**Background**

Builders of packaging and handling machines want to couple heavy indexing tables and belt drives straight to a servo motor, without a gearbox. Ordinary servo rotors are too light to control such loads steadily. We need a brushless servo motor with a high-inertia rotor.

**Goals**

- Torque: 8.1 N m continuous at standstill, 5.8 N m at 4,000 rpm (2,400 W) and 25.6 N m peak, bolted to a machine plate in air of 25 °C.
- Rotor inertia: at least 0.0012 kg m².
- Shaft load: 600 N of belt pull at the middle of the shaft extension, plus a pulley, pinion or coupling of 5 kg. Bearing life is at least 12,000 h at 4,000 rpm.
- The shaft stands a 500 N push or pull along its axis while couplings are fitted.
- Rotor balance: ISO 21940 G2.5.
- Protection: IP64 with both plugs on.

**Constraints**

- Machine side: pilot and bolt circle of IEC 60072 F130, with a 110 j6 pilot 3 mm high and four 9 mm holes on a 130 mm circle. M8 bolts go in from the motor's side. The plain shaft end is 24 j6 by 50 mm.
- Drive: 460 V, three phases, 6.2 A continuous and 21 A peak. It reads absolute position by Hiperface, and the winding's temperature.
- Sockets: M23 x 1, with 8 contacts for power and 17 for feedback.
- Room: 125 mm square, and 225 mm behind the mounting face. Sockets with their plugs stay within 120 mm of the shaft's axis.
- Mass: at most 9.5 kg.
- Volume: 3,000 a year.
- Cost: about 450 dollars at the factory, with at most 150,000 dollars of tooling.
- The maker is a small motor works. Two fitters assemble by hand at one bench, so nothing should go together the wrong way round.

---

**What the numbers ask for**

The overhung load is 600 + 49 = 649 N, 25 mm ahead of the mounting face. With 6.2 A for 8.1 N m, the winding must give 1.31 N m/A. At 4,000 rpm (419 rad/s) that induces 1.31 x 419 / √3 = 317 V between lines, well under 460 V.

**Inertia within 225 mm**

1. *A steel wheel on the shaft.* Magnets, cores, shaft and balance ring together give about 0.00063 kg m², half the target. More rows of magnets add about 0.00017 each, so four more rows of 25 mm would be needed. Even with the wheel's space saved, the motor would be about 284 mm long. A wheel of 88 mm diameter and 17 mm length weighs 0.65 kg and adds 0.65 x (0.044² + 0.0185²) / 2 = 0.00074. The total is about 0.0014.

2. *The wheel sits ahead of the winding.* It can't pass the 58 mm stator bore, so the stator enters the housing from the rear and the rotor from the front. The wheel runs 1.5 mm clear of the retainer's screw heads and of the potted winding.

**Torque from a 56 mm rotor**

3. *Eight poles, twelve slots, one coil a tooth.* Such coils have short end turns. Over a rotor 56 mm in diameter and 75 mm long, 8.1 N m needs 8.1 / (π/2 x 0.056² x 0.075) = 22 kPa of shear. Glued NdFeB magnets supply the field. A 0.3 mm glass band holds them, leaving a 0.7 mm running gap.

4. *Whole-ring laminations.* Twelve separate teeth would take more copper, but need 1,800 stampings a motor and a fixture to close the ring. One die and 150 rings spare that fixture and most of the handling. The price is a 4 mm slot mouth, lined to 3 mm for a 2 mm winding needle. The open mouths cause cogging, so the three magnet rows are stepped by 5°, a third of its 15° period.

5. *Potting.* Each coil has 44 turns of 0.8 mm wire, four coils to a phase. That is 35 m and 1.65 Ω at 120 °C, so standstill costs 3 x 6.2² x 1.65 = 190 W. Heat-conducting epoxy helps carry it to the housing.

**A frame that lets a key reach the bolts**

6. *An extruded 6063 tube, 113 mm square, with a channel at each corner.* A round tube must stay within 58 mm radius to clear the M8 heads. Outside the spigot bore's 52 mm radius that leaves 6 mm, or 0.5 mm of wall each side of an M5 thread. The square section puts the M5 threads in ribs, with 2.5 mm to the nearest outer face. In cast iron the 1.2 kg tube would weigh 3.2 kg and take the motor to 10.2 kg.

7. *A shrink fit backed by a tab.* The stack is 0.17 mm larger than its 100 mm bore. At 100 °C the aluminium outgrows it by 100 x 11e-6 x 80 = 0.09 mm, leaving 0.08. The worst tolerances leave 0.01, so each lamination also has a tab in a keyway. Resin in a groove behind the stack locks it endwise.

8. *End castings in A356, investment cast.* Wax dies need less tooling money than pressure dies at this volume, and still core out the pockets. Bearing seats and spigots are turned afterwards.

**Bearings, thrust and heat growth**

9. *Front: 6006, held both ways.* Bearing centres are 134.5 mm apart, so the front carries 649 x 177 / 134.5 = 854 N, plus 16 N of rotor weight. At a rating of 13.2 kN, life is (13,200 / 870)³ million turns, about 14,500 h. A 6005 at 11.2 kN gives about 8,900 h and fails. Land and retainer hold the outer ring; shoulder and circlip hold the inner.

10. *Rear: 6204, floating.* A wave spring of 120 N preloads it and lets the shaft grow.

11. *Shaft in C45.* At the 24 mm end's root, bending is 32 x 16.2 N m / (π x 24³ mm³) = 12 MPa, and peak torque adds 9.4 MPa of shear. The wheel's press fit spares it a key. The sintered cores are keyed and glued, free of hoop stress.

**Sealing, sockets and leads**

12. *Right-angle sockets.* Straight ones would end about 106 mm above the axis before any plug was on. Angled ones keep plug and cable beside the housing.

13. *Seals.* The spigots carry O-rings squeezed by 20 %. A gasket lies under the rear cover, O-rings lie above and below the socket plate, and an FKM lip runs on the shaft.

14. *Encoder and wiring.* A bought Hiperface encoder screws into a taper in the shaft's tail. Three 1 mm² phase leads, an earth lead, the encoder's eight-core lead and the thermistor's pair run through grommets. None moves in use. The phase leads are soldered to the connection board and potted. A plug there, rated to 120 °C, would sit beside a winding about as hot, with its own heat on top, and at 460 V a softened one could arc. The leads' PTFE stands 200 °C, above the 180 °C of the winding's class H.

15. *One way together.* Keyed plugs, an uneven board and uneven encoder posts each fit one way. With like pegs an end insulator would fit the stack at twelve angles, so one peg is 3 mm thick and only one hole takes it. One cover screw stands 2 mm farther out than its twin, and misses its thread if the cover lies inside out. The sockets have like feet and could change places, so a pin in the deck stands in a notch that only the feedback socket has. On its way it passes through the socket plate, which then fits one way too.

**How each piece is made**

- Housing: extruded, sawn, bored, tapped, powder coated.
- Front flange, rear housing: investment cast, machined.
- Laminations: progressive die, phosphated.
- End insulators: PPS-GF40, one mould for both ends.
- Slot liners: PPSU profile, cut to length.
- Shaft, wheel, balance ring: turned; the shaft's seats are ground.
- Rotor cores: sintered, bored.
- Rear cover, retainer: laser-cut flat.
- Gasket die-cut, socket plate milled, connection board etched.
- Bought: bearings, seals, magnets, encoder, sockets, connectors, screws, socket pin. The feedback socket's foot is notched in a jig.

**Order of assembly and service**

1. Bond the stack, insulate it, wind it, solder on the board with its phase leads and fit the thermistor.
2. Drop the stator into the housing at 170 °C and pot it under vacuum.
3. Build the rotor, balance it in two planes, magnetise it and press on the rear bearing.
4. Fix the front bearing in the flange, press in the rotor, then fit circlip and lip seal.
5. Guide the front end in and drive eight M5 screws.
6. Add the rear housing with its spring and socket pin, drawing the phase leads through it, and four M5 screws.
7. Shim and fit the encoder.
8. Fit socket plate, sockets and plugs, and crimp the power socket's contacts to the phase leads.
9. Store the encoder's angle through the sockets. Two swapped phase leads show here, as the shaft turns backwards.
10. Fit gasket and cover.

The encoder and the inner plugs can be reached with only the cover off. Before the rear housing comes off, the phase contacts are drawn out of the power socket.

**Check against the brief**

- Continuous torque: to be tested. The winding is estimated at about 120 °C.
- Peak torque: to be tested. 21 A x 1.31 = 27.5 N m leaves 7 % for saturation, which has to be computed from the teeth's field at 21 A before release.
- 4,000 rpm: voltage suffices; heat is to be tested.
- Inertia: met, about 0.0014 kg m².
- Belt pull and 5 kg: met. Bending and peak torque make √(12² + 3 x 9.4²) = 20 MPa in the shaft. Even fourfold at a notch, that is 80 MPa, where C45 stands about 250 in fatigue.
- Bearing life: met by calculation, 14,500 h at the front; grease life is to be tested.
- 500 N along the shaft: met; the flange's land takes a pull, the retainer a push, at 125 N a screw before prying. Even doubled by it, that is far below the 5 kN of an M4 in class 8.8.
- G2.5: to be tested on every rotor.
- IP64: to be tested.
- Flange, shaft end, supply and sockets: met. Pilot and shaft end have the limits of j6, as js6 would reach up to 2.5 µm below them.
- Room: met, 113 mm square and 202.4 mm long. The capped sockets reach 107.5 mm, and plugs less than 30 mm across fit side by side, within 108.2 mm.
- Mass: met, 8.2 kg estimated.
- Cost, tooling and labour: not costed. Quotes for 3,000 a year have still to be set against 450 and 150,000 dollars, and the two fitters' work timed. Ring laminations, shared insulators and the extrusion serve cost and tooling.
- One-way assembly: missed in part. Insulators, board, encoder, socket plate, feedback socket, plugs and cover fit one way, the sockets can't change places, and the wheel balances either way round. The power socket's square foot still goes on at four angles, though its barrel can then be turned to the front. Two phase leads can be swapped, which shows when the encoder's angle is stored. Both stay open: that foot needs a pin and notch of its own, and the leads a keyed way into the socket. But the lip seal can be pressed in back to front and would then let water in. A fitting tool that refuses it has still to be worked out, and isn't in the model.

Weak spots: the encoder may reach 100 to 107 °C at rated speed, close to what such units stand. This has to be measured before release; above the maker's limit, a hotter-rated encoder is needed. The cover can lift between screws up to 58 mm apart, so its gasket is squeezed by 0.5 mm; if water still gets in there, the cover needs more screws. The flange's heavy corners need their own casting feeders, which are then turned off.

design.py (build123d, millimetres) builds the pieces and their assembly, and ends with product, the parts list, where each made piece names the folder of its shop programs. Its other words: bodies: what moves as one, the first standing still; joins: how the copies of a body hold; joints: a tree, each at 0 in the pose drawn; loose: taken away before the rest moves; flexible: thin and springy; cables: drawn only; order: each copy with the way it comes from, and how far; show: about six seconds of the product at work; in_place: wound, tied or threaded where it sits; yearly: how many are made in a year; spec: the ratings, loads, sizes and flows of such a product; drives: what moves each axis; tools: tool points with their payload; tolerances: datums, sizes and fits that matter, by piece. Part 1 of 2:

FILE: design.py
"""Brushless servo motor, frame 115: 8 poles, 12 slots, high-inertia rotor, absolute encoder.

Round pieces are built along their own Z, which lies on the motor's axis and points to the rear; their Y is up.
"""
import math
from functools import cache

from build123d import *


# Frame and front flange
FRAME = 113
HALF = FRAME / 2
FLANGE_T, FLANGE_CORNER, FLANGE_EDGE = 12.5, 5, 1.5
PILOT_D, PILOT_H, BOLT_CIRCLE, BOLT_HOLE = 110, 3, 130, 9  # IEC 60072 F130
BOLT_CHAMFER = 0.8
DISH_D, DISH_AT = 94, 1  # the pilot's middle lies behind the shaft's shoulder, clear of a hub
TIE_OUT, TIE_SIDE = 51.5, 30.5  # a tie screw: out from the axis, and along the side
TIE_HEAD, KNURLS, KNURL_DEPTH, KNURL_L = (8.5, 5), 30, 0.2, 3.4  # its head has a straight knurl
NOTCH_R, NOTCH_DEPTH, NOTCH_SLANT = 4.75, 7.5, 45
WEB_T, RIB_T, RIBS, HUB_D, POCKET_R = 4, 2.5, 8, 62, 2.6  # cored back of the flange
STOCK, DRAFT, CORE_DRAFT, CAST_R = 0.5, 1.5, 2.5, 1.5  # machining stock, draft and fillets of the castings
FEED_PAD_CIRCLE, FEED_PAD_L, FEED_PAD_W = 108, 24, 12  # cast on beside the spigot to feed the flange's corners, and turned off
LEAD_IN = 0.5

# Threads: tap drill and clearance hole by size
TAP_DRILL = {3: 2.5, 4: 3.3, 5: 4.2}
CLEARANCE = {3: 3.4, 4: 4.5, 5: 5.5}
DRILL_PAST = 2.5  # full drill diameter beyond each thread

# Housing
HOUSING_L = 149.5
HOUSING_END = FLANGE_T + HOUSING_L
RIB_OUT, RIB_IN, GROOVE_AT, GROOVE_DEPTH, PANEL, CHANNEL_FLAT = 35.5, 25.5, 20.5, 4.5, 12.5, 6
EXTRUDED_BORE, FRONT_BORE, BORE, BORE_LEAD = 96, 98, 100, (0.7, 1.5)  # bored from end to end
KEYWAY_W, KEYWAY_FLOOR = 7, 51.5  # extruded, for the laminations' tabs
REGISTER_D, FRONT_REGISTER_L, REAR_REGISTER_L = 104, 13, 16  # bored past the keyway, so that the O-rings bear all round
ANCHOR_AT, ANCHOR_W, ANCHOR_DEPTH, ANCHOR_LEAD = 139.5, 3, 1, 0.4  # a groove behind the stack, in which the potting locks the stator endwise
TIE_THREAD = 14

# Spigots and their O-rings
SPIGOT_D, SPIGOT_BORE, REAR_SPIGOT_L = REGISTER_D - 0.04, 96, 7
ORING_BORE, ORING_CORD = 100, 2
GLAND_D, GLAND_W, GLAND_AT = 100.8, 2.7, 3.6

# Bearings (bore, outside, width) and what holds them
FRONT_BEARING, FRONT_BEARING_AT = (30, 55, 13), 11  # 6006
REAR_BEARING, REAR_BEARING_AT = (20, 47, 14), 145  # 6204
FRONT_BEARING_END = FRONT_BEARING_AT + FRONT_BEARING[2]
FLANGE_BACK = FRONT_BEARING_END - 0.2  # the narrowest bearing stands proud, and the retainer dishes over it onto the hub
SEAL_D, SEAL_W, SEAL_AT = 52, 7, DISH_AT  # DIN 3760 A 30 x 52 x 7
LAND_BORE = 48  # the land between seal and bearing, on which both seat
CLIP_T, CLIP_GROOVE_D, CLIP_GROOVE_W = 1.5, 28.6, 1.6  # DIN 471 30 x 1.5
RETAINER_D, RETAINER_BORE, RETAINER_T, RETAINER_CIRCLE, RETAINER_THREAD, BOSS_D = 79, 49, 2, 66, 7.5, 9
WAVE_D, WAVE_BORE, WAVE_T, WAVES, WAVE_PRESS = 46, 39, 0.5, 3, 0.2
WAVE_AT = REAR_BEARING_AT + REAR_BEARING[2]

# Rear housing: half outlines (across, up, corner radius) from the deck round to the keel
REAR_L, REAR_PLATE_T = 36.5, 3.5
REAR_END = HOUSING_END + REAR_L
CREASE, RUN_OUT = 14.5, 4.8
BODY_ROOT = [(34.8, HALF + 1, 0), (34.8, 41.3, 2), (47.5, 25.3, 1.5), (55.6, 25.3, 1), (56.2, CREASE, 0),
             (56.2, -CREASE, 0), (55.2, -35.1, 1), (41.3, -35.1, 2), (25.3, -47.5, 1.5), (25.3, -56.2, 1)]
BODY_END = [(34, HALF + 0.3, 0), (34, 40.5, 2), (45.5, 23.3, 1.5), (53.2, 23.3, 3), (53.6, CREASE, 0),
            (53.6, -CREASE, 0), (52.8, -33, 3), (41, -33, 2), (23.3, -46, 1.5), (23.3, -54.5, 3)]
ROOM = [(25.5, 52, 2.5), (25.5, 44, 4), (41.5, 22, 3), (41.5, 16.1, 3.2), (50, 16.1, 2.5), (50, -25.8, 2.5), (43, -25.8, 3), (40.3, -29.4, 2.5),
        (20, -44.3, 3), (20, -51.3, 2.5), (4.5, -51.3, 2.5), (3, -46.3, 2.5)]  # the encoder's room, round the screw bosses
ROOM_DRAFT = 1.7
REAR_HUB_D, REAR_HUB_L, TAIL_HOLE = 54, 18, 30
WINDOW_R, WINDOW_W, WINDOW_ARC = 37.5, 13, 52  # way for the stator's leads
POST_D, POST_TOP, POST_THREAD, SPOT_FACE_D = 8, 13, 8.3, 10  # posts for the encoder, the earth lead and the thermistor's socket
ENCODER_POSTS, EARTH_POST, SENSOR_POST = [(-24, 0), (27, 0)], (-32, 11), (34, -19)  # uneven, so that the encoder fits one way
POSTS = [*ENCODER_POSTS, SENSOR_POST, EARTH_POST]
REAR_TIES = [(-TIE_OUT, TIE_SIDE), (-TIE_SIDE, -TIE_OUT), (TIE_SIDE, -TIE_OUT), (TIE_OUT, TIE_SIDE)]

# Rear cover: it seats on the lip round the rebate that holds its gasket
COVER_T, COVER_INSET, COVER_TOP = 1.5, 0.3, 55
COVER = [(x - COVER_INSET, min(y - math.copysign(COVER_INSET, y), COVER_TOP), r if y < COVER_TOP else 2) for x, y, r in BODY_END]
GASKET_T, GASKET_PLAY, REBATE_DEPTH = 2, 0.1, 1.5
REBATE = [(32.8, 54.2, 2.2), (32.8, 40.1, 3), (44.9, 22.1, 2.5), (52.2, 22.1, 2.2), (52.2, -18, 20), (51.6, -31.8, 2.2),
          (40.6, -31.8, 3), (22.1, -45.4, 2.5), (22.1, -53.3, 2.2)]
GASKET = [(x - GASKET_PLAY, y - math.copysign(GASKET_PLAY, y), r) for x, y, r in REBATE]
COVER_SCREWS = [(-29, 45), (-45, 19.3), (-45.5, -29), (0, -50), (45.5, -29), (47, 19.3), (29, 45)]  # uneven, so that the cover can't go on inside out
COVER_THREAD = 7.5

# Adapter plate and M23 sockets
PLATE_L, PLATE_W, PLATE_T, PLATE_CORNER = 35, 68, 9, 1.5
PLATE_AT = 180.5
PLATE_TOP = FRAME + PLATE_T
PLATE_SCREWS = [(x, y) for x in (-13, 13) for y in (-30, 30)]
RECESS_D, RECESS_DEPTH, DECK_THREAD = 6.2, 1.5, 6
SOCKET_Y, LEAD_HOLE = 15, 16
BUSH_BORE, BUSH_L, BUSH_COLLAR_D, BUSH_COLLAR_T = 14, 15, 17, 1
FOOT, FOOT_T, FOOT_PITCH = 25.8, 2.8, 19.8  # M23 flange socket, four M3 on a 19.8 square
FOOT_SCREWS = [(i * FOOT_PITCH / 2, y + j * FOOT_PITCH / 2) for i in (-1, 1) for y in (-SOCKET_Y, SOCKET_Y) for j in (-1, 1)]
# A pin in the deck passes through the plate into a notch in the feedback socket's foot, so that the plate fits one way and the sockets can't change places
SOCKET_PIN, PIN_D, PIN_L, PIN_UP, PIN_PLAY = (5, SOCKET_Y + 12.4), 2, 16, 2, 0.4
BARREL_D, BARREL_H, BARREL_L, COLLAR_H, NECK_D = 25, 26.5, 25, 10, 24
SEAM_H, SEAM_KNEE, SEAM_W, SCALLOP_AT, SCALLOP_R, BEVEL_AT = 25.7, -3, 0.4, -10.5, 3.6, 18
TONGUE_W, TONGUE_H = 9.6, 6.5  # the shell's tongues in its lid, round each scallop
NOSE_D, NOSE_L, INSERT_D, INSERT_AT, INSERT_L = 23, 16, 20, 16, 13  # the nose carries the M23 x 1 coupling thread
PLUG_KEY_W, PLUG_KEY_H = 2, 1.2  # a rib that meets the plug ahead of the contacts
FOOT_RING_BORE, FOOT_RING_CORD, FOOT_GLAND = 18, 1.5, 1.15  # O-rings above and below the plate
FOOT_RING_D = FOOT_RING_BORE + 2 * FOOT_RING_CORD
CAP_D, CAP_L, CAP_RIM_D, CAP_RIM_T = 24.8, 17, 28.5, 1.2
CAP_BEAD, CAP_BEAD_AT, CAP_RAMP = 0.15, 4, 2  # it stretches over the M23 thread

# Stator
SLOTS, SHEETS, SHEET_T = 12, 150, 0.5
SLOT_PITCH = 360 / SLOTS
STACK_AT, STACK_L = 62, SHEETS * SHEET_T
STACK_END = STACK_AT + STACK_L
STATOR_D, STATOR_BORE = BORE + 0.17, 58  # a shrink fit that still grips with the housing at 100 C
TAB_W, TAB_TIP, TAB_ROOT_R = KEYWAY_W - 2, KEYWAY_FLOOR - 0.6, 0.25  # clocks the stack; the potting fills its play
TOOTH_W, SHOE_AT, YOKE_AT, SLOT_R, TIP_R = 8.6, 30.5, 43.5, 0.8, 0.5
PEG_CIRCLE, PEG_HOLE, PEG_D, PEG_L = 93, 2.5, 2.3, 2.5  # a hole behind each tooth, for the die's pilots and the insulators' pegs
KEY_PEG_HOLE, KEY_PEG_D = 3.2, 3  # the top peg and its hole are larger, so that an insulator fits the stack one way
LINER_T, LINER_PLAY = 0.5, 0.15
LANE, WIRE_D, TURNS = 3, 0.8, 44  # the lane through each mouth and between its two coils passes a winding needle 2 wide
SLOT_MOUTH = LANE + 2 * LINER_T
COIL_IN, COIL_OUT = SHOE_AT + LINER_T + 0.1, YOKE_AT - LINER_T - 0.1
INSULATOR_D, INSULATOR_BORE, INSULATOR_T, RIM_BORE, RIM_H = FRONT_BORE - 1, 58.5, 2.5, 93.4, 12
LINER_L = STACK_L + 2 * INSULATOR_T  # through both insulators
GATE_FLAT = 48.1
GUARD_T, GUARD_H, SADDLE_H = 1.1, 7, 1.5
KEY_ANGLES, KEY_W, KEY_T, KEY_H = (15, 165, 255), 4, 1.2, 2.5  # uneven, so that the board fits one way
POTTING_COVER = 2.5  # over the board

# Connection board
BOARD_D, BOARD_BORE, BOARD_T = 98.5, 60, 1.6
BOARD_AT = STACK_END + RIM_H
PAD_IN, PAD_OUT, LEAD_DRILL = 32.7, 46, 1.1
PHASE_R, PHASE_ANGLE, PHASE_PITCH, PHASE_DRILL = 36.3, 105, 5.7, 1.6  # the phase leads are soldered in before potting
PHASE_RISE = 21.8  # they run straight to this height over the board, then turn up to the deck

# Thermistor. Its double sleeve runs unbroken from the bead, through a plain hole in the board, to its plug beside the encoder
SENSOR_R, SENSOR_ANGLE, SENSOR_L, SLEEVE_D, SENSOR_HOLE = (PAD_IN + PAD_OUT) / 2, 75, 9, 2.2, LANE + 0.4
SENSOR_HEADER, SENSOR_PLUG_H, SENSOR_PITCH, EAR_L, EAR_T = (7, 8, 10), 9, 2.5, 9, 1.5

# Shaft and rotor
SHAFT_D, SHAFT_OUT = 24, 50  # IEC 60072, plain, with its shoulder in the mounting face
TRACK_D = FRONT_BEARING[0] - 0.1  # shoulder and seal track, 30 h11: the bearing slips over it
SHOULDER_D, WHEEL_SEAT_D, COLLAR_D, SEAT_D, RING_SEAT_D, TAIL_D, SHAFT_END = 35, 37, 42, 32, 26, 16, 166
AS_TURNED = (SHOULDER_D, COLLAR_D, TAIL_D)  # the other steps are ground
SHAFT_CHAMFER, CENTRE_DEPTH = 0.4, 4.5
WHEEL_PRESS, RING_PRESS, BEARING_PRESS, CORE_PLAY = 0.03, 0.02, 0.01, 0.03
ROTOR_KEY, ROTOR_KEY_L = 5, 22  # DIN 6885 A; one drives each core and sets its angle
KEYSEAT_FLOOR, CORE_KEYWAY_W, CORE_KEYWAY_TOP = SEAT_D / 2 - 3, ROTOR_KEY + 0.15, SEAT_D / 2 + 2.3
TAPER_D, TAPER_L, TAIL_THREAD = 8, 7.5, 16  # the encoder's 1:3 taper and M4 thread
TAPER_END_D = TAPER_D - TAPER_L / 3
WHEEL_D, WHEEL_L, WHEEL_AT = 88, 17, 31.5
RING_D, RING_L = 46, 6  # the balance ring, which also shuts the cores in
TRIM_HOLES, WHEEL_TRIM_CIRCLE, RING_TRIM_CIRCLE, TRIM_THREAD, TRIM_L = 12, 66, 37, 10, 6  # M5, for the balancing screws
POLES, ROWS = 8, 3
POLE_PITCH = 360 / POLES
SKEW = 360 / math.lcm(SLOTS, POLES) / ROWS  # from row to row, a third of the cogging's period
ROW_ANGLES = [(row - 1) * (3 * POLE_PITCH - SKEW) for row in range(ROWS)]  # the keys stand three poles apart, and balance each other
CORE_D, CORE_FLAT, CORE_L = 51, 23, STACK_L / ROWS
MAGNET_W, MAGNET_CROWN, MAGNET_PLAY, MAGNET_EDGE, ROTOR_D, BAND_T = 17, 24, 0.2, 0.3, 56, 0.3

# Encoder
ENCODER_D, ENCODER_L, ENCODER_AT, ENCODER_STUD, COUPLING_T = 37, 29, SHAFT_END + 1, 14, 0.4
LEAF_D, LEAF_BORE, LEAF_FOOT = 51, 44, 8  # the spring plate's four curved leaves
SHIM_D, SHIM_BORE, SHIM_T = 6, 3.1, 0.5  # DIN 988, picked in steps of 0.1 so that the leaves lie flat
ENCODER_PLUG, ENCODER_PLUG_AT, ENCODER_PLUG_R = (13.5, 3.4, 5), 189, 15
LUG_D, LUG_HOLE, LUG_T, LUG_L, WASHER_T = 8, 4.3, 0.8, 14, 0.5  # earth terminal


def polar(r, angle):
    return r * math.cos(math.radians(angle)), r * math.sin(math.radians(angle))


def turned(x, y, angle):
    c, s = polar(1, angle)
    return x * c - y * s, x * s + y * c


def slope(length, angle):
    return length * math.tan(math.radians(angle))


def both_sides(half):
    return half + [(-x, y, r) for x, y, r in reversed(half)]


def four_sides(eighth):
    side = [(x, -y, r) for x, y, r in reversed(eighth)] + eighth
    return [(*turned(x, y, a), r) for a in range(0, 360, 90) for x, y, r in side]


ON_FLOOR = (Align.CENTER, Align.CENTER, Align.MIN)
FRONT_TIES = [p[:2] for p in four_sides([(TIE_OUT, TIE_SIDE, 0)])]
BOLTS = [polar(BOLT_CIRCLE / 2, a) for a in range(45, 360, 90)]
RETAINER_SCREWS = [polar(RETAINER_CIRCLE / 2, a) for a in range(0, 360, 90)]
PEGS = [polar(PEG_CIRCLE / 2, a) for a in (90, 210, 330)]
TEETH = [PHASE_ANGLE + (k + 0.5) * SLOT_PITCH for k in range(SLOTS)]  # U, V, W in turn
CHANNEL = [(HALF, RIB_OUT, 1.2), (RIB_OUT + CHANNEL_FLAT, RIB_OUT, 5)]
GROOVE = [(HALF, PANEL, 3), (HALF - GROOVE_DEPTH, GROOVE_AT, 1.5), (HALF, RIB_IN, 1.5)]
PHASE_PINS = [(0, k * PHASE_PITCH) for k in (-1, 0, 1)]
SENSOR_PINS = [(k * SENSOR_PITCH / 2, 0) for k in (-1, 1)]
SENSOR_AT = polar(SENSOR_R, SENSOR_ANGLE)
WHEEL_TRIMS, RING_TRIMS = ([polar(d / 2, k * 360 / TRIM_HOLES) for k in range(TRIM_HOLES)] for d in (WHEEL_TRIM_CIRCLE, RING_TRIM_CIRCLE))


def outline(corners, plane=Plane.XY):
    """A polygon through corners (x, y) or (x, y, radius)."""
    points = [c[:2] for c in corners]
    if sum(a[0] * b[1] - a[1] * b[0] for a, b in zip(points, points[1:] + points[:1])) < 0:
        points.reverse()
    with BuildSketch(plane) as sketch:
        Polygon(*points, align=None)
        for r in sorted({c[2] for c in corners if len(c) == 3} - {0}):
            spots = [c[:2] for c in corners if c[2:] == (r,)]
            fillet([v for v in sketch.vertices() if any(math.dist((v.X, v.Y), p) < 1e-4 for p in spots)], r)
    return sketch.sketch


def section(corners):
    """A half section (radius, z) to revolve about Z."""
    return outline(corners, Plane.XZ)


def ring(outside, bore, z=0):
    with BuildSketch(Plane.XY.offset(z)) as sketch:
        Circle(outside / 2)
        Circle(bore / 2, mode=Mode.SUBTRACT)
    return sketch.sketch


@cache
def tapped_hole(size, depth):
    """A blind thread down from z = 0, with its tap drill's end and point."""
    r, floor = TAP_DRILL[size] / 2, -depth - DRILL_PAST
    with BuildPart() as hole:
        revolve(section([(0, 0), (size / 2, 0), (size / 2, -depth), (r, -depth), (r, floor), (0, floor - slope(r, 20))]), Axis.Z)
    return hole.part


def spigot_cut(shoulder, tip):
    """What the lathe takes off round a spigot: shoulder face, register, O-ring groove and lead-in."""
    way, r = math.copysign(1, tip - shoulder), SPIGOT_D / 2
    near, far = (shoulder + way * (GLAND_AT + k * GLAND_W / 2) for k in (-1, 1))
    return section([(FRAME, shoulder), (r, shoulder), (r, near), (GLAND_D / 2, near), (GLAND_D / 2, far), (r, far),
                    (r, tip - way * LEAD_IN), (r - LEAD_IN, tip), (SPIGOT_BORE / 2 - 2, tip), (SPIGOT_BORE / 2 - 2, tip + way), (FRAME, tip + way)])


# ---------------------------------------------------------------- frame

def housing_outline():
    return outline(four_sides(GROOVE + CHANNEL))


def housing_void():
    with BuildSketch() as sketch:
        Circle(EXTRUDED_BORE / 2)
        Rectangle(KEYWAY_W, KEYWAY_FLOOR, align=(Align.CENTER, Align.MAX))
        fillet(sketch.vertices().filter_by_position(Axis.X, -KEYWAY_W, KEYWAY_W), 1)
    return sketch.sketch


@cache
def make_housing():
    r, register, seat, mouth = BORE / 2, REGISTER_D / 2, STACK_AT - FLANGE_T, HOUSING_L - REAR_REGISTER_L
    (wide, deep), anchor = BORE_LEAD, ANCHOR_AT - FLANGE_T
    with BuildPart() as housing:
        extrude(housing_outline(), HOUSING_L)
        extrude(housing_void(), HOUSING_L, mode=Mode.SUBTRACT)
        revolve(section([(0, 0), (register + wide, 0), (register, deep), (register, FRONT_REGISTER_L), (FRONT_BORE / 2, FRONT_REGISTER_L),
                         (FRONT_BORE / 2, seat), (r, seat), (r, anchor - deep), (r + ANCHOR_LEAD, anchor), (r + ANCHOR_DEPTH, anchor),
                         (r + ANCHOR_DEPTH, anchor + ANCHOR_W), (r, anchor + ANCHOR_W),
                         (r, mouth - deep), (r + wide, mouth), (register, mouth), (register, HOUSING_L - deep),
                         (register + wide, HOUSING_L), (0, HOUSING_L)]), Axis.Z, mode=Mode.SUBTRACT)
        with Locations(*FRONT_TIES):
            add(tapped_hole(5, TIE_THREAD), rotation=(180, 0, 0), mode=Mode.SUBTRACT)
        with Locations(Plane.XY.offset(HOUSING_L)), Locations(*REAR_TIES):
            add(tapped_hole(5, TIE_THREAD), mode=Mode.SUBTRACT)
    return housing.part


def notch_corners(r, side, reach=HALF + 2):
    """The open pocket round a tie screw's head: one wall square to the flange's side, one slanted."""
    back = TIE_OUT - r / math.tan(math.radians(NOTCH_SLANT / 2))
    wall = TIE_SIDE + r
    return [(reach, side * wall, 0), (back, side * wall, r), (reach, side * (wall - slope(reach - back, NOTCH_SLANT)), 0)]


def notches(r, z):
    with BuildSketch(Plane.XY.offset(z)) as sketch:
        for side in (-1, 1):
            notch = outline(notch_corners(r, side))
            with PolarLocations(0, 4):
                add(notch)
    return sketch.sketch


@cache
def flange_body():
    """The casting's outside, with stock on all that is turned or milled."""
    front, parting, back = -PILOT_H - STOCK, FLANGE_T + STOCK, FLANGE_BACK + STOCK
    with BuildPart() as body:
        with BuildSketch(Plane.XY.offset(parting)):
            RectangleRounded(FRAME, FRAME, FLANGE_CORNER)
        extrude(amount=-parting - STOCK, taper=DRAFT)
        fillet(body.edges().group_by(Axis.Z)[0], FLANGE_EDGE)
        with Locations((0, 0, front)):
            Cylinder(PILOT_D / 2 + STOCK, FLANGE_EDGE - front, align=ON_FLOOR)
        revolve(section([(0, FLANGE_T), (PILOT_D / 2, FLANGE_T), (PILOT_D / 2, parting), (REGISTER_D / 2 + 0.7, parting, 0.8),
                         (REGISTER_D / 2 + STOCK, back), (0, back)]), Axis.Z)
        extrude(notches(NOTCH_R - 0.8, NOTCH_DEPTH - STOCK), front - NOTCH_DEPTH, taper=-CORE_DRAFT, mode=Mode.SUBTRACT)
        revolve(section([(0, front), (DISH_D / 2 + slope(DISH_AT - front, 15), front), (DISH_D / 2, DISH_AT, CAST_R), (0, DISH_AT)]), Axis.Z, mode=Mode.SUBTRACT)
    return body.part


@cache
def flange_cores():
    """What the die cores out from the back: the pockets between hub, ribs and spigot, the bore, and the mounting holes."""
    parting, back = FLANGE_T + STOCK, FLANGE_BACK + STOCK
    seat, land, step = FRONT_BEARING[1] / 2 - STOCK, LAND_BORE / 2 - STOCK, FRONT_BEARING_AT + STOCK
    with BuildPart() as cores:
        with BuildSketch(Plane.XY.offset(back)) as pockets:
            add(ring(SPIGOT_BORE, HUB_D))
            with PolarLocations(REGISTER_D / 4, RIBS):
                Rectangle(REGISTER_D / 2, RIB_T, mode=Mode.SUBTRACT)
            with Locations(*RETAINER_SCREWS):
                Circle(BOSS_D / 2, mode=Mode.SUBTRACT)
            fillet(pockets.vertices(), POCKET_R)
        extrude(amount=DISH_AT + WEB_T - back, taper=CORE_DRAFT)
        fillet(cores.edges().group_by(Axis.Z)[0], CAST_R)
        revolve(section([(0, back), (seat, back), (seat - slope(back - step, CORE_DRAFT), step, 0.8), (land, step),
                         (land - slope(step - DISH_AT, CORE_DRAFT), DISH_AT), (0, DISH_AT)]), Axis.Z)
        with BuildSketch(Plane.XY.offset(parting)), Locations(*BOLTS):
            Circle(BOLT_HOLE / 2 - 0.25)
        extrude(amount=-parting - STOCK, taper=CORE_DRAFT)
    return cores.part


def make_front_flange():
    pilot, seat, seal, land = PILOT_D / 2, FRONT_BEARING[1] / 2, SEAL_D / 2, LAND_BORE / 2
    with BuildPart() as flange:
        add(flange_body())
        add(flange_cores(), mode=Mode.SUBTRACT)
        # Mounting face, pilot, seal seat, land and bearing seat
        revolve(section([(FRAME, 0), (pilot, 0), (pilot, LEAD_IN - PILOT_H), (pilot - LEAD_IN, -PILOT_H), (seal + LEAD_IN, -PILOT_H),
                         (seal + LEAD_IN, SEAL_AT), (seal, SEAL_AT + 2 * LEAD_IN), (seal, SEAL_AT + SEAL_W), (land, SEAL_AT + SEAL_W),
                         (land, FRONT_BEARING_AT), (seat, FRONT_BEARING_AT), (seat, FLANGE_BACK - LEAD_IN),
                         (seat + LEAD_IN, FLANGE_BACK), (HALF, FLANGE_BACK), (HALF, FLANGE_BACK + 1), (0, FLANGE_BACK + 1),
                         (0, -PILOT_H - 1), (FRAME, -PILOT_H - 1)]), Axis.Z, mode=Mode.SUBTRACT)
        revolve(spigot_cut(FLANGE_T, FLANGE_BACK), Axis.Z, mode=Mode.SUBTRACT)
        extrude(notches(NOTCH_R, 0), NOTCH_DEPTH, mode=Mode.SUBTRACT)
        with Locations(Plane.XY.offset(FLANGE_T)), Locations(*BOLTS):
            CounterSinkHole(BOLT_HOLE / 2, BOLT_HOLE / 2 + BOLT_CHAMFER, counter_sink_angle=90)
        with Locations(*FRONT_TIES):
            Hole(CLEARANCE[5] / 2)
        with Locations(Plane.XY.offset(FLANGE_BACK)), Locations(*RETAINER_SCREWS):
            add(tapped_hole(4, RETAINER_THREAD), mode=Mode.SUBTRACT)
    return flange.part


def room_outline(z=0):
    return outline(both_sides(ROOM), Plane.XY.offset(z))


@cache
def rear_body():
    """The rear housing's outside: a plate that carries on the housing's ribs, and the drafted body."""
    with BuildPart() as body:
        extrude(outline(four_sides(CHANNEL), Plane.XY.offset(-STOCK)), REAR_PLATE_T + STOCK, taper=CORE_DRAFT)
        loft([outline(both_sides(BODY_ROOT), Plane.XY.offset(-STOCK)), outline(both_sides(BODY_END), Plane.XY.offset(REAR_L + STOCK))], ruled=True)
    return body.part


@cache
def run_outs():
    """The housing's grooves run out to a point on the cheeks and the keel."""
    with BuildPart() as cuts:
        for angle in (0, 180, 270):
            for side in (-1, 1):
                mouth = outline([turned(x + 0.2, side * y, angle) for x, y, _ in GROOVE], Plane.XY.offset(-STOCK))
                loft([mouth.face(), Vertex(*turned(HALF + 0.2, side * CREASE, angle), RUN_OUT)], ruled=True)
    return cuts.part


@cache
def rear_casting():
    back, tip, nose = REAR_L + STOCK, -REAR_SPIGOT_L - STOCK, -REAR_HUB_L - STOCK
    seat = REAR_BEARING[1] / 2 - STOCK
    with BuildPart() as casting:
        add(rear_body())
        add(run_outs(), mode=Mode.SUBTRACT)
        extrude(room_outline(back), REAR_PLATE_T - back, taper=ROOM_DRAFT, mode=Mode.SUBTRACT)
        with BuildSketch(Plane.XY.offset(POST_TOP + STOCK)), Locations(*POSTS):
            Circle(POST_D / 2)
        extrude(amount=REAR_PLATE_T - POST_TOP - STOCK, taper=-CORE_DRAFT)
        fillet(casting.faces().sort_by_distance((0, 0, REAR_PLATE_T))[0].edges(), 1)
        # Spigot and bearing hub
        revolve(section([(REGISTER_D / 2 + 2, -STOCK), (REGISTER_D / 2 + 0.7, -STOCK, 0.8), (REGISTER_D / 2 + STOCK, tip), (SPIGOT_BORE / 2, tip),
                         (SPIGOT_BORE / 2 - STOCK, -STOCK, 1), (WINDOW_R, -STOCK), (WINDOW_R, 0), (REGISTER_D / 2 + 2, 0)]), Axis.Z)
        revolve(section([(WINDOW_R, 0), (WINDOW_R, -STOCK), (REAR_HUB_D / 2 + slope(REAR_HUB_L, CORE_DRAFT), -STOCK, CAST_R), (REAR_HUB_D / 2, nose), (seat, nose),
                         (seat - slope(REAR_HUB_L, CORE_DRAFT), -STOCK, 0.8), (TAIL_HOLE / 2 + 2, -STOCK), (TAIL_HOLE / 2 + 2, 0)]), Axis.Z)
        # Ways for the shaft's tail and the leads
        with BuildSketch(Plane.XY.offset(REAR_PLATE_T)):
            Circle(TAIL_HOLE / 2)
            with BuildLine(mode=Mode.PRIVATE):
                middle = CenterArc((0, 0), WINDOW_R, 90 - WINDOW_ARC / 2, WINDOW_ARC)
            SlotArc(middle, WINDOW_W)
        extrude(amount=REAR_PLATE_T + STOCK, dir=(0, 0, -1), taper=2 * CORE_DRAFT, mode=Mode.SUBTRACT)
    return casting.part


def make_rear_housing():
    seat = REAR_BEARING[1] / 2
    deck = Plane((0, HALF, PLATE_AT - HOUSING_END), x_dir=(0, 0, 1), z_dir=(0, 1, 0))
    with BuildPart() as rear:
        add(rear_casting())
        revolve(spigot_cut(0, -REAR_SPIGOT_L), Axis.Z, mode=Mode.SUBTRACT)
        revolve(section([(0, 0), (seat, 0), (seat, LEAD_IN - REAR_HUB_L), (seat + LEAD_IN, -REAR_HUB_L), (WINDOW_R, -REAR_HUB_L),
                         (WINDOW_R, -REAR_HUB_L - 1), (0, -REAR_HUB_L - 1)]), Axis.Z, mode=Mode.SUBTRACT)
        split(bisect_by=Plane.XY.offset(REAR_L), keep=Keep.BOTTOM)
        split(bisect_by=deck, keep=Keep.BOTTOM)
        extrude(outline(both_sides(REBATE), Plane.XY.offset(REAR_L)), -REBATE_DEPTH, mode=Mode.SUBTRACT)
        with Locations(*REAR_TIES):
            Hole(CLEARANCE[5] / 2)
        with Locations(Plane.XY.offset(REAR_L)), Locations(*COVER_SCREWS):
            add(tapped_hole(3, COVER_THREAD), mode=Mode.SUBTRACT)
        with Locations(Plane.XY.offset(POST_TOP)):
            with Locations(*POSTS):
                Cylinder(SPOT_FACE_D / 2, 2 * STOCK, align=ON_FLOOR, mode=Mode.SUBTRACT)
            with Locations(*ENCODER_POSTS, SENSOR_POST):
                add(tapped_hole(3, POST_THREAD), mode=Mode.SUBTRACT)
            with Locations(EARTH_POST):
                add(tapped_hole(4, POST_THREAD), mode=Mode.SUBTRACT)
        with Locations(deck):
            with Locations((0, -SOCKET_Y), (0, SOCKET_Y)):
                CounterBoreHole(LEAD_HOLE / 2, FOOT_RING_D / 2, FOOT_GLAND, DECK_THREAD)
            with Locations(SOCKET_PIN):
                Hole(PIN_D / 2, PIN_L - PLATE_T - PIN_UP)
            with Locations(*PLATE_SCREWS):
                add(tapped_hole(3, DECK_THREAD), mode=Mode.SUBTRACT)
    return rear.part


def make_rear_cover():
    with BuildPart() as cover:
        extrude(outline(both_sides(COVER)), COVER_T)
        with Locations(*COVER_SCREWS):
            Hole(CLEARANCE[3] / 2)
    return cover.part


def make_cover_gasket():
    with BuildPart() as gasket:
        extrude(outline(both_sides(GASKET)), GASKET_T)
        extrude(room_outline(), GASKET_T, mode=Mode.SUBTRACT)
        with Locations(*COVER_SCREWS):
            Hole(CLEARANCE[3] / 2)
    return gasket.part


def make_adapter_plate():
    with BuildPart() as plate:
        with BuildSketch():
            RectangleRounded(PLATE_L, PLATE_W, PLATE_CORNER)
        extrude(amount=PLATE_T)
        with Locations(Plane.XY.offset(PLATE_T)):
            with Locations(*PLATE_SCREWS):
                CounterBoreHole(CLEARANCE[3] / 2, RECESS_D / 2, RECESS_DEPTH)
            with Locations((0, -SOCKET_Y), (0, SOCKET_Y)):
                CounterBoreHole(LEAD_HOLE / 2, BUSH_COLLAR_D / 2, RECESS_DEPTH)
            with Locations(*FOOT_SCREWS):
                Hole(3 / 2)
            with Locations(SOCKET_PIN):
                Hole(PIN_D / 2 + PIN_PLAY)
    return plate.part


def make_bearing_retainer():
    # Drawn flat, as it lies before its screws draw it down
    with BuildPart() as retainer:
        extrude(ring(RETAINER_D, RETAINER_BORE), RETAINER_T)
        with Locations(*RETAINER_SCREWS):
            Hole(CLEARANCE[4] / 2)
    return retainer.part


# ---------------------------------------------------------------- stator

def slot_side(along, across):
    """A point given along and across a tooth, in the frame of the slot beside it, which lies on X."""
    return turned(along, across, -SLOT_PITCH / 2)


def slot_corners(inset=0, start=STATOR_BORE / 2 - 1):
    """One slot, inset from its wall: from start in its mouth round the winding room and back."""
    mouth, flank, back, r = SLOT_MOUTH / 2 - inset, TOOTH_W / 2 + inset, YOKE_AT - inset, SLOT_R - inset
    shoe = slot_side(SHOE_AT + inset, flank)
    neck = shoe[0] + slope(-shoe[1] - mouth, SLOT_PITCH / 2)
    half = [(start, -mouth, TIP_R if start < STATOR_BORE / 2 else 0), (neck, -mouth, TIP_R + inset), (*shoe, r), (*slot_side(back, flank), r)]
    return half + [(back / polar(1, SLOT_PITCH / 2)[0], 0, r)] + [(x, -y, r) for x, y, r in reversed(half)]


def lamination_blank():
    with BuildSketch() as blank:
        Circle(STATOR_D / 2)
        Rectangle(TAB_W, TAB_TIP, align=(Align.CENTER, Align.MAX))
        fillet(blank.vertices().group_by(Axis.Y)[1], TAB_ROOT_R)
        fillet(blank.vertices().group_by(Axis.Y)[0], TIP_R)
    return blank.sketch


def make_lamination():
    blank, slot = lamination_blank(), outline(slot_corners())
    with BuildPart() as lamination:
        with BuildSketch():
            add(blank)
            Circle(STATOR_BORE / 2, mode=Mode.SUBTRACT)
            with PolarLocations(0, SLOTS, SLOT_PITCH / 2):
                add(slot, mode=Mode.SUBTRACT)
            with PolarLocations(PEG_CIRCLE / 2, SLOTS):
                Circle(PEG_HOLE / 2, mode=Mode.SUBTRACT)
            with Locations(PEGS[0]):
                Circle(KEY_PEG_HOLE / 2, mode=Mode.SUBTRACT)
        extrude(amount=SHEET_T)
    return lamination.part


def liner_outline():
    """Its lips turn down the mouth and cover the tooth tips to the bore."""
    lip = STATOR_BORE / 2 + LINER_PLAY
    return outline(slot_corners(0, lip) + slot_corners(LINER_T, lip)[::-1])


def make_slot_liner():
    with BuildPart() as liner:
        extrude(liner_outline(), LINER_L)
    return liner.part


@cache
def make_end_insulator():
    slot = outline(slot_corners(-LINER_PLAY))
    bore, rim, lean, guard_lean = INSULATOR_BORE / 2, RIM_BORE / 2, slope(RIM_H, 1), slope(GUARD_H - INSULATOR_T, 1)
    tooth = TOOTH_W / 2 - LINER_PLAY
    saddle = both_sides([(tooth, INSULATOR_T, 0), (tooth, INSULATOR_T + SADDLE_H, SADDLE_H - 0.2)])
    with BuildPart() as saddles:
        for angle in TEETH:
            extrude(outline(saddle, Plane.YZ.rotated((0, 0, angle)).offset(bore + GUARD_T / 2)), YOKE_AT - bore)
    with BuildPart() as insulator:
        # The plate, its rim, and the guard that keeps the end turns out of the bore
        revolve(section([(bore, 0), (INSULATOR_D / 2, 0), (INSULATOR_D / 2 - lean, RIM_H), (rim + lean, RIM_H), (rim, INSULATOR_T, 0.5),
                         (bore + GUARD_T, INSULATOR_T, 0.25), (bore + GUARD_T - guard_lean, GUARD_H), (bore + guard_lean, GUARD_H)]), Axis.Z)
        # A round-edged saddle on each tooth turns the wire
        add(saddles.part)
        with BuildSketch(), PolarLocations(0, SLOTS, SLOT_PITCH / 2):
            add(slot)
        extrude(amount=GUARD_H, mode=Mode.SUBTRACT)
        with BuildSketch(Plane.XY.offset(INSULATOR_T)), PolarLocations(bore, SLOTS, SLOT_PITCH / 2):
            Rectangle(4 * GUARD_T, SLOT_MOUTH + 4 * LINER_PLAY)
        extrude(amount=GUARD_H, taper=-1, mode=Mode.SUBTRACT)
        # A flat on the rim sinks the gate's scar
        split(bisect_by=Plane((GATE_FLAT, 0, 0), z_dir=(RIM_H, 0, lean)), keep=Keep.BOTTOM)
        # Keys for the board, pegs for the stack
        with BuildSketch(Plane.XY.offset(RIM_H)):
            with Locations(*[Location(polar((INSULATOR_D + RIM_BORE) / 4, a), a) for a in KEY_ANGLES]):
                Rectangle(KEY_T, KEY_W)
        extrude(amount=KEY_H, taper=3)
        with BuildSketch():
            with Locations(PEGS[0]):
                Circle(KEY_PEG_D / 2)
            with Locations(*PEGS[1:]):
                Circle(PEG_D / 2)
        extrude(amount=-PEG_L, taper=3)
    return insulator.part


def make_coil():
    """The turns round the tooth on X, drawn as one bundle, with both ends led to the board."""
    width, length = TOOTH_W + 2 * LINER_T, LINER_L + 2 * SADDLE_H
    root, tip = STACK_L + INSULATOR_T + SADDLE_H + 1.5, STACK_L + RIM_H + BOARD_T + 1
    with BuildPart() as coil:
        for r in (COIL_IN, COIL_OUT):
            build = slope(r, SLOT_PITCH / 2) - LANE / 2 / polar(1, SLOT_PITCH / 2)[0] - width / 2
            with BuildSketch(Plane.YZ.offset(r)), Locations((0, STACK_L / 2)):
                RectangleRounded(width + 2 * build, length + 2 * build, build + SADDLE_H)
        loft(ruled=True)
        with BuildSketch(Plane.YZ), Locations((0, STACK_L / 2)):
            RectangleRounded(width, length, SADDLE_H)
        extrude(amount=YOKE_AT, mode=Mode.SUBTRACT)
        with Locations((PAD_IN, 0, root)):
            Cylinder(WIRE_D / 2, tip - root, align=ON_FLOOR)
        with BuildLine(Plane.XZ):
            FilletPolyline((PAD_OUT, tip), (PAD_OUT, root), (COIL_OUT - 1, root), radius=2)
        with BuildSketch(Plane.XY.offset(tip)), Locations((PAD_OUT, 0)):
            Circle(WIRE_D / 2)
        sweep()
    return coil.part


def board_outline():
    with BuildSketch() as sketch:
        add(ring(BOARD_D, BOARD_BORE))
        with Locations(*[Location(polar(RIM_BORE / 2 + KEY_W / 2, a), a) for a in KEY_ANGLES]):
            RectangleRounded(KEY_W, KEY_W + 0.4, 0.5, mode=Mode.SUBTRACT)
        with Locations(SENSOR_AT):
            Circle(SENSOR_HOLE / 2, mode=Mode.SUBTRACT)
    return sketch.sketch


PHASE_PADS = [turned(PHASE_R + x, y, PHASE_ANGLE) for x, y in PHASE_PINS]


def make_connection_board():
    with BuildPart() as board:
        extrude(board_outline(), BOARD_T)
        with Locations(*[polar(r, a) for a in TEETH for r in (PAD_IN, PAD_OUT)]):
            Hole(LEAD_DRILL / 2)
        with Locations(*PHASE_PADS):
            Hole(PHASE_DRILL / 2)
    return board.part


def make_thermistor():
    """Sleeved bead between two coils; z = 0 is the stack's rear face."""
    bead, top = LANE / 2 - 0.2, RIM_H + BOARD_T + POTTING_COVER + 2
    with BuildPart() as sensor:
        revolve(section([(0, -SENSOR_L), (bead, -SENSOR_L, 1), (bead, 0), (SLEEVE_D / 2, 1), (SLEEVE_D / 2, top), (0, top)]), Axis.Z)
    return sensor.part


def plug_nose(size, z):
    """A plug's outline with one corner cut off as its key."""
    x, y = size[0] / 2 - 0.7, size[1] / 2 - 0.7
    return outline([(-x, -y), (x, -y), (x, y - 1), (x - 1, y), (-x, y)], Plane.XY.offset(z))


def plug(size, height):
    with BuildPart() as body:
        extrude(plug_nose(size, 2), size[2] - 2)
        with Locations((0, 0, size[2])):
            Box(*size[:2], height, align=ON_FLOOR)
        chamfer(body.edges().group_by(Axis.Z)[-1], 0.4)
    return body.part


def make_sensor_header():
    with BuildPart() as body:
        with BuildSketch():
            with Locations((0, -EAR_L / 2)):
                SlotCenterToCenter(EAR_L, SENSOR_HEADER[0], rotation=90)
            with Locations((0, -EAR_L)):
                Circle(CLEARANCE[3] / 2, mode=Mode.SUBTRACT)
        extrude(amount=EAR_T)
        Box(*SENSOR_HEADER, align=ON_FLOOR)
        extrude(plug_nose(SENSOR_HEADER, 2), SENSOR_HEADER[2], mode=Mode.SUBTRACT)
    return body.part


def make_sensor_plug():
    return plug(SENSOR_HEADER, SENSOR_PLUG_H)


def make_potting():
    """Resin round both winding heads and the board, in the lanes and round the tabs; z = 0 is the stack's front face."""
    # What creeps between the turns and into the finest gaps isn't drawn
    board, top = BOARD_AT - STACK_AT, BOARD_AT + BOARD_T + POTTING_COVER - STACK_AT
    housing, coil, insulator, thermistor = make_housing(), make_coil(), make_end_insulator(), make_thermistor()
    with BuildSketch() as lanes, PolarLocations((STATOR_BORE / 2 + YOKE_AT) / 2, SLOTS, SLOT_PITCH / 2):
        Rectangle(YOKE_AT - STATOR_BORE / 2 + 1, LANE)
    with BuildPart() as potting:
        extrude(ring(REGISTER_D, STATOR_BORE, -RIM_H), RIM_H + top)
        with Locations((0, 0, FLANGE_T - STACK_AT)):
            add(housing, mode=Mode.SUBTRACT)
        extrude(lamination_blank() - lanes.sketch, STACK_L, mode=Mode.SUBTRACT)
        with BuildSketch(Plane.XY.offset(-INSULATOR_T)):
            Circle(GATE_FLAT - 0.5)
            add(lanes.sketch, mode=Mode.SUBTRACT)
        extrude(amount=LINER_L, mode=Mode.SUBTRACT)
        with Locations(Rot(0, 180, 0), Pos(0, 0, STACK_L)):
            add(insulator, mode=Mode.SUBTRACT)
        with PolarLocations(0, SLOTS):
            add(coil, mode=Mode.SUBTRACT)
        with Locations((*SENSOR_AT, STACK_L)):
            add(thermistor, mode=Mode.SUBTRACT)
        extrude(Pos(0, 0, board) * board_outline(), BOARD_T, mode=Mode.SUBTRACT)
    return potting.part


# ---------------------------------------------------------------- rotor

KEYS_AT = [STACK_AT + (row + 0.5) * CORE_L for row in range(ROWS)]
KEYSEATS = [Plane((*polar(KEYSEAT_FLOOR, 90 + a), z), x_dir=(0, 0, 1), z_dir=(*polar(1, 90 + a), 0)) for a, z in zip(ROW_ANGLES, KEYS_AT)]


def shaft_steps():
    """(diameter, from, to) along the axis; the steps rise to the collar from both ends."""
    sizes = [SHAFT_D, TRACK_D, FRONT_BEARING[0] + BEARING_PRESS, SHOULDER_D, WHEEL_SEAT_D + WHEEL_PRESS, COLLAR_D,
             SEAT_D - CORE_PLAY, RING_SEAT_D + RING_PRESS, REAR_BEARING[0] + BEARING_PRESS, TAIL_D]
    ends = [-SHAFT_OUT, 0, FRONT_BEARING_AT - 1, FRONT_BEARING_END, WHEEL_AT - 1, WHEEL_AT + WHEEL_L, STACK_AT, STACK_END - 1,
            REAR_BEARING_AT, WAVE_AT + 1, SHAFT_END]
    return list(zip(sizes, ends, ends[1:]))


def make_shaft():
    corners, c = [(0, CENTRE_DEPTH - SHAFT_OUT), (slope(CENTRE_DEPTH, 30), -SHAFT_OUT)], SHAFT_CHAMFER
    for d, start, end in shaft_steps():
        corners += [(d / 2 - c, start), (d / 2, start + c)] if start < STACK_AT else [(d / 2, start)]
        corners += [(d / 2, end - c), (d / 2 - c, end)] if end >= STACK_AT else [(d / 2, end)]
    with BuildPart() as shaft:
        revolve(section(corners + [(TAPER_D / 2, SHAFT_END), (TAPER_END_D / 2, SHAFT_END - TAPER_L), (0, SHAFT_END - TAPER_L)]), Axis.Z)
        extrude(ring(SHOULDER_D, CLIP_GROOVE_D, FRONT_BEARING_AT), -CLIP_GROOVE_W, mode=Mode.SUBTRACT)
        with Locations((0, 0, SHAFT_END)):
            add(tapped_hole(4, TAIL_THREAD), mode=Mode.SUBTRACT)
        with BuildSketch(*KEYSEATS):
            SlotOverall(ROTOR_KEY_L, ROTOR_KEY)
        extrude(amount=ROTOR_KEY, mode=Mode.SUBTRACT)
    return shaft.part


def make_rotor_key():
    with BuildPart() as key:
        with BuildSketch():
            SlotOverall(ROTOR_KEY_L - 0.2, ROTOR_KEY)
        extrude(amount=ROTOR_KEY)
        chamfer(key.edges().filter_by(Plane.XY), 0.25)
    return key.part


def make_inertia_wheel():
    with BuildPart() as wheel:
        extrude(ring(WHEEL_D, WHEEL_SEAT_D), WHEEL_L)
        chamfer(wheel.edges().filter_by(GeomType.CIRCLE), LEAD_IN)
        with Locations(*WHEEL_TRIMS):
            add(tapped_hole(5, TRIM_THREAD), rotation=(180, 0, 0), mode=Mode.SUBTRACT)
    return wheel.part


def make_balance_ring():
    with BuildPart() as balance:
        extrude(ring(RING_D, RING_SEAT_D), RING_L)
        chamfer(balance.edges().filter_by(GeomType.CIRCLE), LEAD_IN)
        with Locations(*RING_TRIMS):
            Hole(5 / 2)
    return balance.part


def core_outline():
    """Eight flat magnet seats with a rib between each two."""
    with BuildSketch() as sketch:
        RegularPolygon(CORE_D / 2, POLES, major_radius=False)
        with PolarLocations(CORE_FLAT, POLES):
            Rectangle(MAGNET_W, MAGNET_W + MAGNET_PLAY, align=(Align.MIN, Align.CENTER), mode=Mode.SUBTRACT)
        fillet(sketch.vertices(), MAGNET_EDGE)
    return sketch.sketch


def core_keyway():
    """It lies under a rib, where the core is thickest."""
    with BuildSketch() as sketch:
        with PolarLocations(CORE_KEYWAY_TOP / 2, 1, 90 - POLE_PITCH / 2):
            RectangleRounded(CORE_KEYWAY_TOP, CORE_KEYWAY_W, 0.5)
    return sketch.sketch


def make_rotor_core():
    with BuildPart() as core:
        extrude(core_outline(), CORE_L)
        Hole(SEAT_D / 2)
        chamfer(core.edges().filter_by(GeomType.CIRCLE).group_by(SortBy.RADIUS)[-1], LEAD_IN)
        extrude(core_keyway(), CORE_L, mode=Mode.SUBTRACT)
    return core.part


def make_magnet():
    with BuildPart() as magnet:
        with BuildSketch() as loaf:
            with Locations((ROTOR_D / 2 - MAGNET_CROWN, 0)):
                Circle(MAGNET_CROWN)
            with Locations((CORE_FLAT, 0)):
                Rectangle(MAGNET_W, MAGNET_W, align=(Align.MIN, Align.CENTER), mode=Mode.INTERSECT)
            chamfer(loaf.vertices().group_by(Axis.X)[0], MAGNET_EDGE)
        extrude(amount=CORE_L - MAGNET_PLAY)
    return magnet.part


def make_rotor_band():
    """Tape drawn taut over the crowns of one row."""
    with BuildPart() as band:
        for r, mode in ((MAGNET_CROWN + BAND_T, Mode.ADD), (MAGNET_CROWN, Mode.SUBTRACT)):
            with BuildSketch():
                RegularPolygon(ROTOR_D / 2 - MAGNET_CROWN, POLES)
                offset(amount=r)
            extrude(amount=CORE_L - MAGNET_PLAY, mode=mode)
    return band.part


# ---------------------------------------------------------------- bearings and seals

def bearing_ring(size, inner):
    """The inner ring with its raceway, or the outer ring with the balls and both seals."""
    bore, outside, width = size
    land, pitch, ball = 0.32 * (outside - bore), (bore + outside) / 4, 0.15 * (outside - bore)
    with BuildPart() as part:
        if inner:
            extrude(ring(bore + land, bore), width)
            chamfer(part.edges().filter_by(GeomType.CIRCLE).group_by(SortBy.RADIUS)[0], 0.6)
            with Locations((0, 0, width / 2)):
                Torus(pitch, ball + 0.02, mode=Mode.SUBTRACT)
        else:
            extrude(ring(outside, bore + land + 0.5), width)
            chamfer(part.edges().filter_by(GeomType.CIRCLE).group_by(SortBy.RADIUS)[-1], 0.6)
            extrude(ring(outside - land, bore, 1.5), width - 3, mode=Mode.SUBTRACT)
            with Locations((0, 0, width / 2)):
                Torus(pitch, ball)  # the caged balls as one ring
    return part.part


def make_front_bearing_inner():
    return bearing_ring(FRONT_BEARING, True)


def make_front_bearing_outer():
    return bearing_ring(FRONT_BEARING, False)


def make_rear_bearing_inner():
    return bearing_ring(REAR_BEARING, True)


def make_rear_bearing_outer():
    return bearing_ring(REAR_BEARING, False)


def make_circlip():
    with BuildPart() as clip:
        with BuildSketch():
            with Locations((0, -0.6)):
                Circle(CLIP_GROOVE_D / 2 + 2.9)
            with Locations((0, CLIP_GROOVE_D / 2 + 1.4)):
                RectangleRounded(10, 5, 1.5)
                Rectangle(1.5, 8, mode=Mode.SUBTRACT)
                with Locations((-2.8, 0.5), (2.8, 0.5)):
                    Circle(1, mode=Mode.SUBTRACT)
            Circle(CLIP_GROOVE_D / 2, mode=Mode.SUBTRACT)
        extrude(amount=CLIP_T)
    return clip.part


def make_wave_spring():
    gap = HOUSING_END - WAVE_AT
    swing = (gap - WAVE_T) / 2 + WAVE_PRESS
    rims = [Edge.make_spline([Vector(*polar(d / 2, a), (gap - WAVE_T) / 2 + polar(swing, WAVES * a)[0]) for a in range(0, 360, 15)], periodic=True)
            for d in (WAVE_BORE, WAVE_D)]
    with BuildPart() as spring:
        add(Solid.extrude(Face.make_surface_from_curves(*rims), (0, 0, WAVE_T)))
    return spring.part


def make_shaft_seal():
    lip, case = TRACK_D / 2, SEAL_D / 2
    with BuildPart() as seal:
        revolve(section([(lip + 1, 0), (case, 0), (case, SEAL_W - 0.5), (case - 0.5, SEAL_W), (case - 1.5, SEAL_W), (case - 1.5, 1.5),
                         (lip + 2.5, 1.5), (lip + 2, 6), (lip + 0.6, 6), (lip, 5.3), (lip, 4.7), (lip + 1, 2.5)]), Axis.Z)
    return seal.part


def o_ring(bore, cord):
    with BuildPart() as part:
        Torus((bore + cord) / 2, cord / 2)
    return part.part

def make_housing_o_ring():
    return o_ring(ORING_BORE, ORING_CORD)


def make_socket_o_ring():
    return o_ring(FOOT_RING_BORE, FOOT_RING_CORD)


# ---------------------------------------------------------------- encoder and sockets

def make_encoder_case():
    with BuildPart() as case:
        extrude(ring(ENCODER_D, TAPER_D + 0.2), ENCODER_L)
        chamfer(case.edges().filter_by(GeomType.CIRCLE).group_by(SortBy.RADIUS)[-1], 1)
        # The spring plate keeps the case from turning and yields along the axis: two spokes, four leaves, two feet
        with BuildSketch(Plane.XY.offset(HOUSING_END + POST_TOP + SHIM_T - ENCODER_AT)):
            add(ring(LEAF_D, LEAF_BORE))
            Rectangle(LEAF_FOOT, (LEAF_D + LEAF_BORE) / 2)
            Circle(TAPER_D, mode=Mode.SUBTRACT)
            with Locations(*ENCODER_POSTS):
                Circle(LEAF_FOOT / 2)
                Circle(CLEARANCE[3] / 2, mode=Mode.SUBTRACT)
        extrude(amount=COUPLING_T)
        with Locations(Location((0, ENCODER_PLUG_R, ENCODER_PLUG_AT - ENCODER_AT), (-90, 0, 0))):
            add(make_encoder_plug(), mode=Mode.SUBTRACT)
    return case.part


def make_encoder_shaft():
    with BuildPart() as shaft:
        revolve(section([(0, -ENCODER_STUD), (1.6, -ENCODER_STUD), (2, 0.4 - ENCODER_STUD), (2, 1.5 - TAPER_L), (TAPER_END_D / 2 + 0.25, 1.5 - TAPER_L),
                         (TAPER_D / 2, 0), (TAPER_D / 2, ENCODER_L), (0, ENCODER_L)]), Axis.Z)
        with BuildSketch(Plane.XY.offset(ENCODER_L)):
            RegularPolygon(1.5, 6, major_radius=False)
        extrude(amount=-3, mode=Mode.SUBTRACT)
    return shaft.part


def make_encoder_shim():
    with BuildPart() as shim:
        extrude(ring(SHIM_D, SHIM_BORE), SHIM_T)
    return shim.part


def make_encoder_plug():
    with BuildPart() as body:
        Box(*ENCODER_PLUG, align=ON_FLOOR)
        with Locations((0, ENCODER_PLUG[1] / 2)):
            Box(2, 1.6, ENCODER_PLUG[2], align=ON_FLOOR)
    return body.part


def make_earth_lug():
    with BuildPart() as lug:
        with BuildSketch():
            Circle(LUG_D / 2)
            Rectangle(4, LUG_L - 1, align=(Align.CENTER, Align.MIN))
            Circle(LUG_HOLE / 2, mode=Mode.SUBTRACT)
        extrude(amount=LUG_T)
        with Locations((0, LUG_L - 3, 2)):
            Cylinder(1.9, 6, rotation=(90, 0, 0))
    return lug.part


def make_toothed_washer():
    with BuildPart() as washer:
        with BuildSketch():
            add(ring(LUG_D, LUG_HOLE))
            with PolarLocations(LUG_D / 2, 12):
                Rectangle(1.8, 0.6, mode=Mode.SUBTRACT)
        extrude(amount=WASHER_T)
    return washer.part


def make_lead_grommet():
    bore, r, collar = BUSH_BORE / 2, LEAD_HOLE / 2 - 0.15, BUSH_COLLAR_D / 2 - 0.1
    with BuildPart() as bush:
        revolve(section([(bore, BUSH_COLLAR_T, 0.4), (collar, BUSH_COLLAR_T), (collar, 0), (r, 0), (r, BUSH_COLLAR_T - BUSH_L, 0.3),
                         (bore, BUSH_COLLAR_T - BUSH_L, 0.4)]), Axis.Z)
    return bush.part


NOSE = Plane((0, 0, BARREL_H), x_dir=(0, 1, 0), z_dir=(-1, 0, 0))  # a socket's mating axis


def elbow(inset):
    with BuildPart() as body:
        Cylinder(NECK_D / 2 - inset, BARREL_H, align=ON_FLOOR)
        with BuildSketch(NOSE.offset(inset - BARREL_D / 2)):
            Circle(BARREL_D / 2 - inset)
        extrude(amount=BARREL_L + BARREL_D / 2 - inset)
    return body.part


@cache
def socket_shell():
    # The seam of the lid comes down behind the nose, runs along the barrel and round the tongue, then down to the back of the neck
    side, near, far, top = Plane.XZ.offset(-FOOT), SCALLOP_AT - TONGUE_W / 2, SCALLOP_AT + TONGUE_W / 2, SEAM_H + TONGUE_H
    lid = outline([(2 - BARREL_L, 2 * BARREL_H), (2 - BARREL_L, SEAM_H), (near, SEAM_H), (near, top), (far, top), (far, SEAM_H), (SEAM_KNEE, SEAM_H),
                   (FOOT / 2 + 1, SEAM_H - slope(FOOT / 2 + 1 - SEAM_KNEE, 45)), (FOOT / 2 + 1, 2 * BARREL_H)])
    with BuildPart() as seam:
        with BuildSketch(side):
            add(lid)
            offset(amount=-SEAM_W, kind=Kind.INTERSECTION, mode=Mode.SUBTRACT)
        extrude(amount=2 * FOOT)
        add(elbow(SEAM_W), mode=Mode.SUBTRACT)
    # It crosses the floor of each scallop at a slant
    with BuildPart() as slant:
        with BuildSketch(side), Locations((SCALLOP_AT, top)):
            Rectangle(2 * SCALLOP_R, SEAM_W, rotation=-45)
        extrude(amount=2 * FOOT)
        with BuildSketch(), Locations((SCALLOP_AT, 0)):
            Rectangle(FOOT, 3 * FOOT)
            with GridLocations(0, NECK_D, 1, 2):
                Circle(SCALLOP_R + SEAM_W, mode=Mode.SUBTRACT)
        extrude(amount=2 * BARREL_H, mode=Mode.SUBTRACT)
    with BuildPart() as shell:
        add(elbow(0))
        add(seam.part, mode=Mode.SUBTRACT)
        add(slant.part, mode=Mode.SUBTRACT)
        with BuildSketch():
            RectangleRounded(FOOT, FOOT, 3)
        extrude(amount=FOOT_T)
        revolve(section([(0, 0), (BARREL_D / 2, 0), (BARREL_D / 2, COLLAR_H, 0.4), (0, COLLAR_H)]), Axis.Z)
        with Locations(NOSE.offset(BARREL_L - 1.5)):
            Cylinder(BARREL_D / 2 + 0.4, 1.5, align=ON_FLOOR)
            Cylinder(NOSE_D / 2, NOSE_L + 1.5, align=ON_FLOOR)
        chamfer(shell.edges().sort_by(Axis.X)[0], LEAD_IN)
        # Room for the screw heads, and scallops and bevels that let the key down to them
        with Locations((0, 0, FOOT_T)), GridLocations(FOOT_PITCH, FOOT_PITCH, 2, 2):
            Cylinder(2.9, COLLAR_H + 1, align=ON_FLOOR, mode=Mode.SUBTRACT)
            Hole(1.6, FOOT_T)
        with BuildSketch(Plane.XY.offset(COLLAR_H + 2)):
            with Locations((SCALLOP_AT, 0)), GridLocations(0, NECK_D, 1, 2):
                Circle(SCALLOP_R)
            with Locations((BEVEL_AT, 0)), GridLocations(0, FOOT, 1, 2):
                RegularPolygon(FOOT / 2, 4)
        extrude(amount=BARREL_H + 2, mode=Mode.SUBTRACT)
        # Way for the leads, seat of the insert, groove of the O-ring
        Cylinder(LEAD_HOLE / 2, BARREL_H, align=ON_FLOOR, mode=Mode.SUBTRACT)
        with Locations(NOSE.offset(-7)):
            Cylinder(7.5, BARREL_L, align=ON_FLOOR, mode=Mode.SUBTRACT)
        with Locations(NOSE.offset(INSERT_AT)):
            Cylinder(INSERT_D / 2, BARREL_L + NOSE_L, align=ON_FLOOR, mode=Mode.SUBTRACT)
        extrude(ring(FOOT_RING_D + 0.6, FOOT_RING_BORE - 0.6), FOOT_GLAND, mode=Mode.SUBTRACT)
        # The key lets the plug in one way only
        with BuildSketch(NOSE.offset(INSERT_AT + INSERT_L)), Locations((0, -INSERT_D / 2)):
            Rectangle(PLUG_KEY_W, 2 * PLUG_KEY_H)
        extrude(amount=BARREL_L + NOSE_L - LEAD_IN - INSERT_AT - INSERT_L)
    return shell.part


def socket_insert(rings):
    """The insulator with its contacts, given as (circle radius, count, first angle, arc that they share, pin diameter)."""
    with BuildPart() as insert:
        with BuildSketch(NOSE.offset(INSERT_AT)):
            Circle(INSERT_D / 2)
        extrude(amount=INSERT_L)
        with BuildSketch(NOSE.offset(INSERT_AT + INSERT_L)):
            for r, count, start, arc, d in rings:
                with PolarLocations(r, count, start, arc):
                    Circle(d / 2)
        extrude(amount=9)
    return insert.part


def make_power_socket():
    return socket_shell()


def make_feedback_socket():
    x, y = SOCKET_PIN
    with BuildPart() as socket:
        add(socket_shell())
        with Locations((x, y - SOCKET_Y)):
            Cylinder(PIN_D / 2 + PIN_PLAY, FOOT_T, align=ON_FLOOR, mode=Mode.SUBTRACT)
    return socket.part
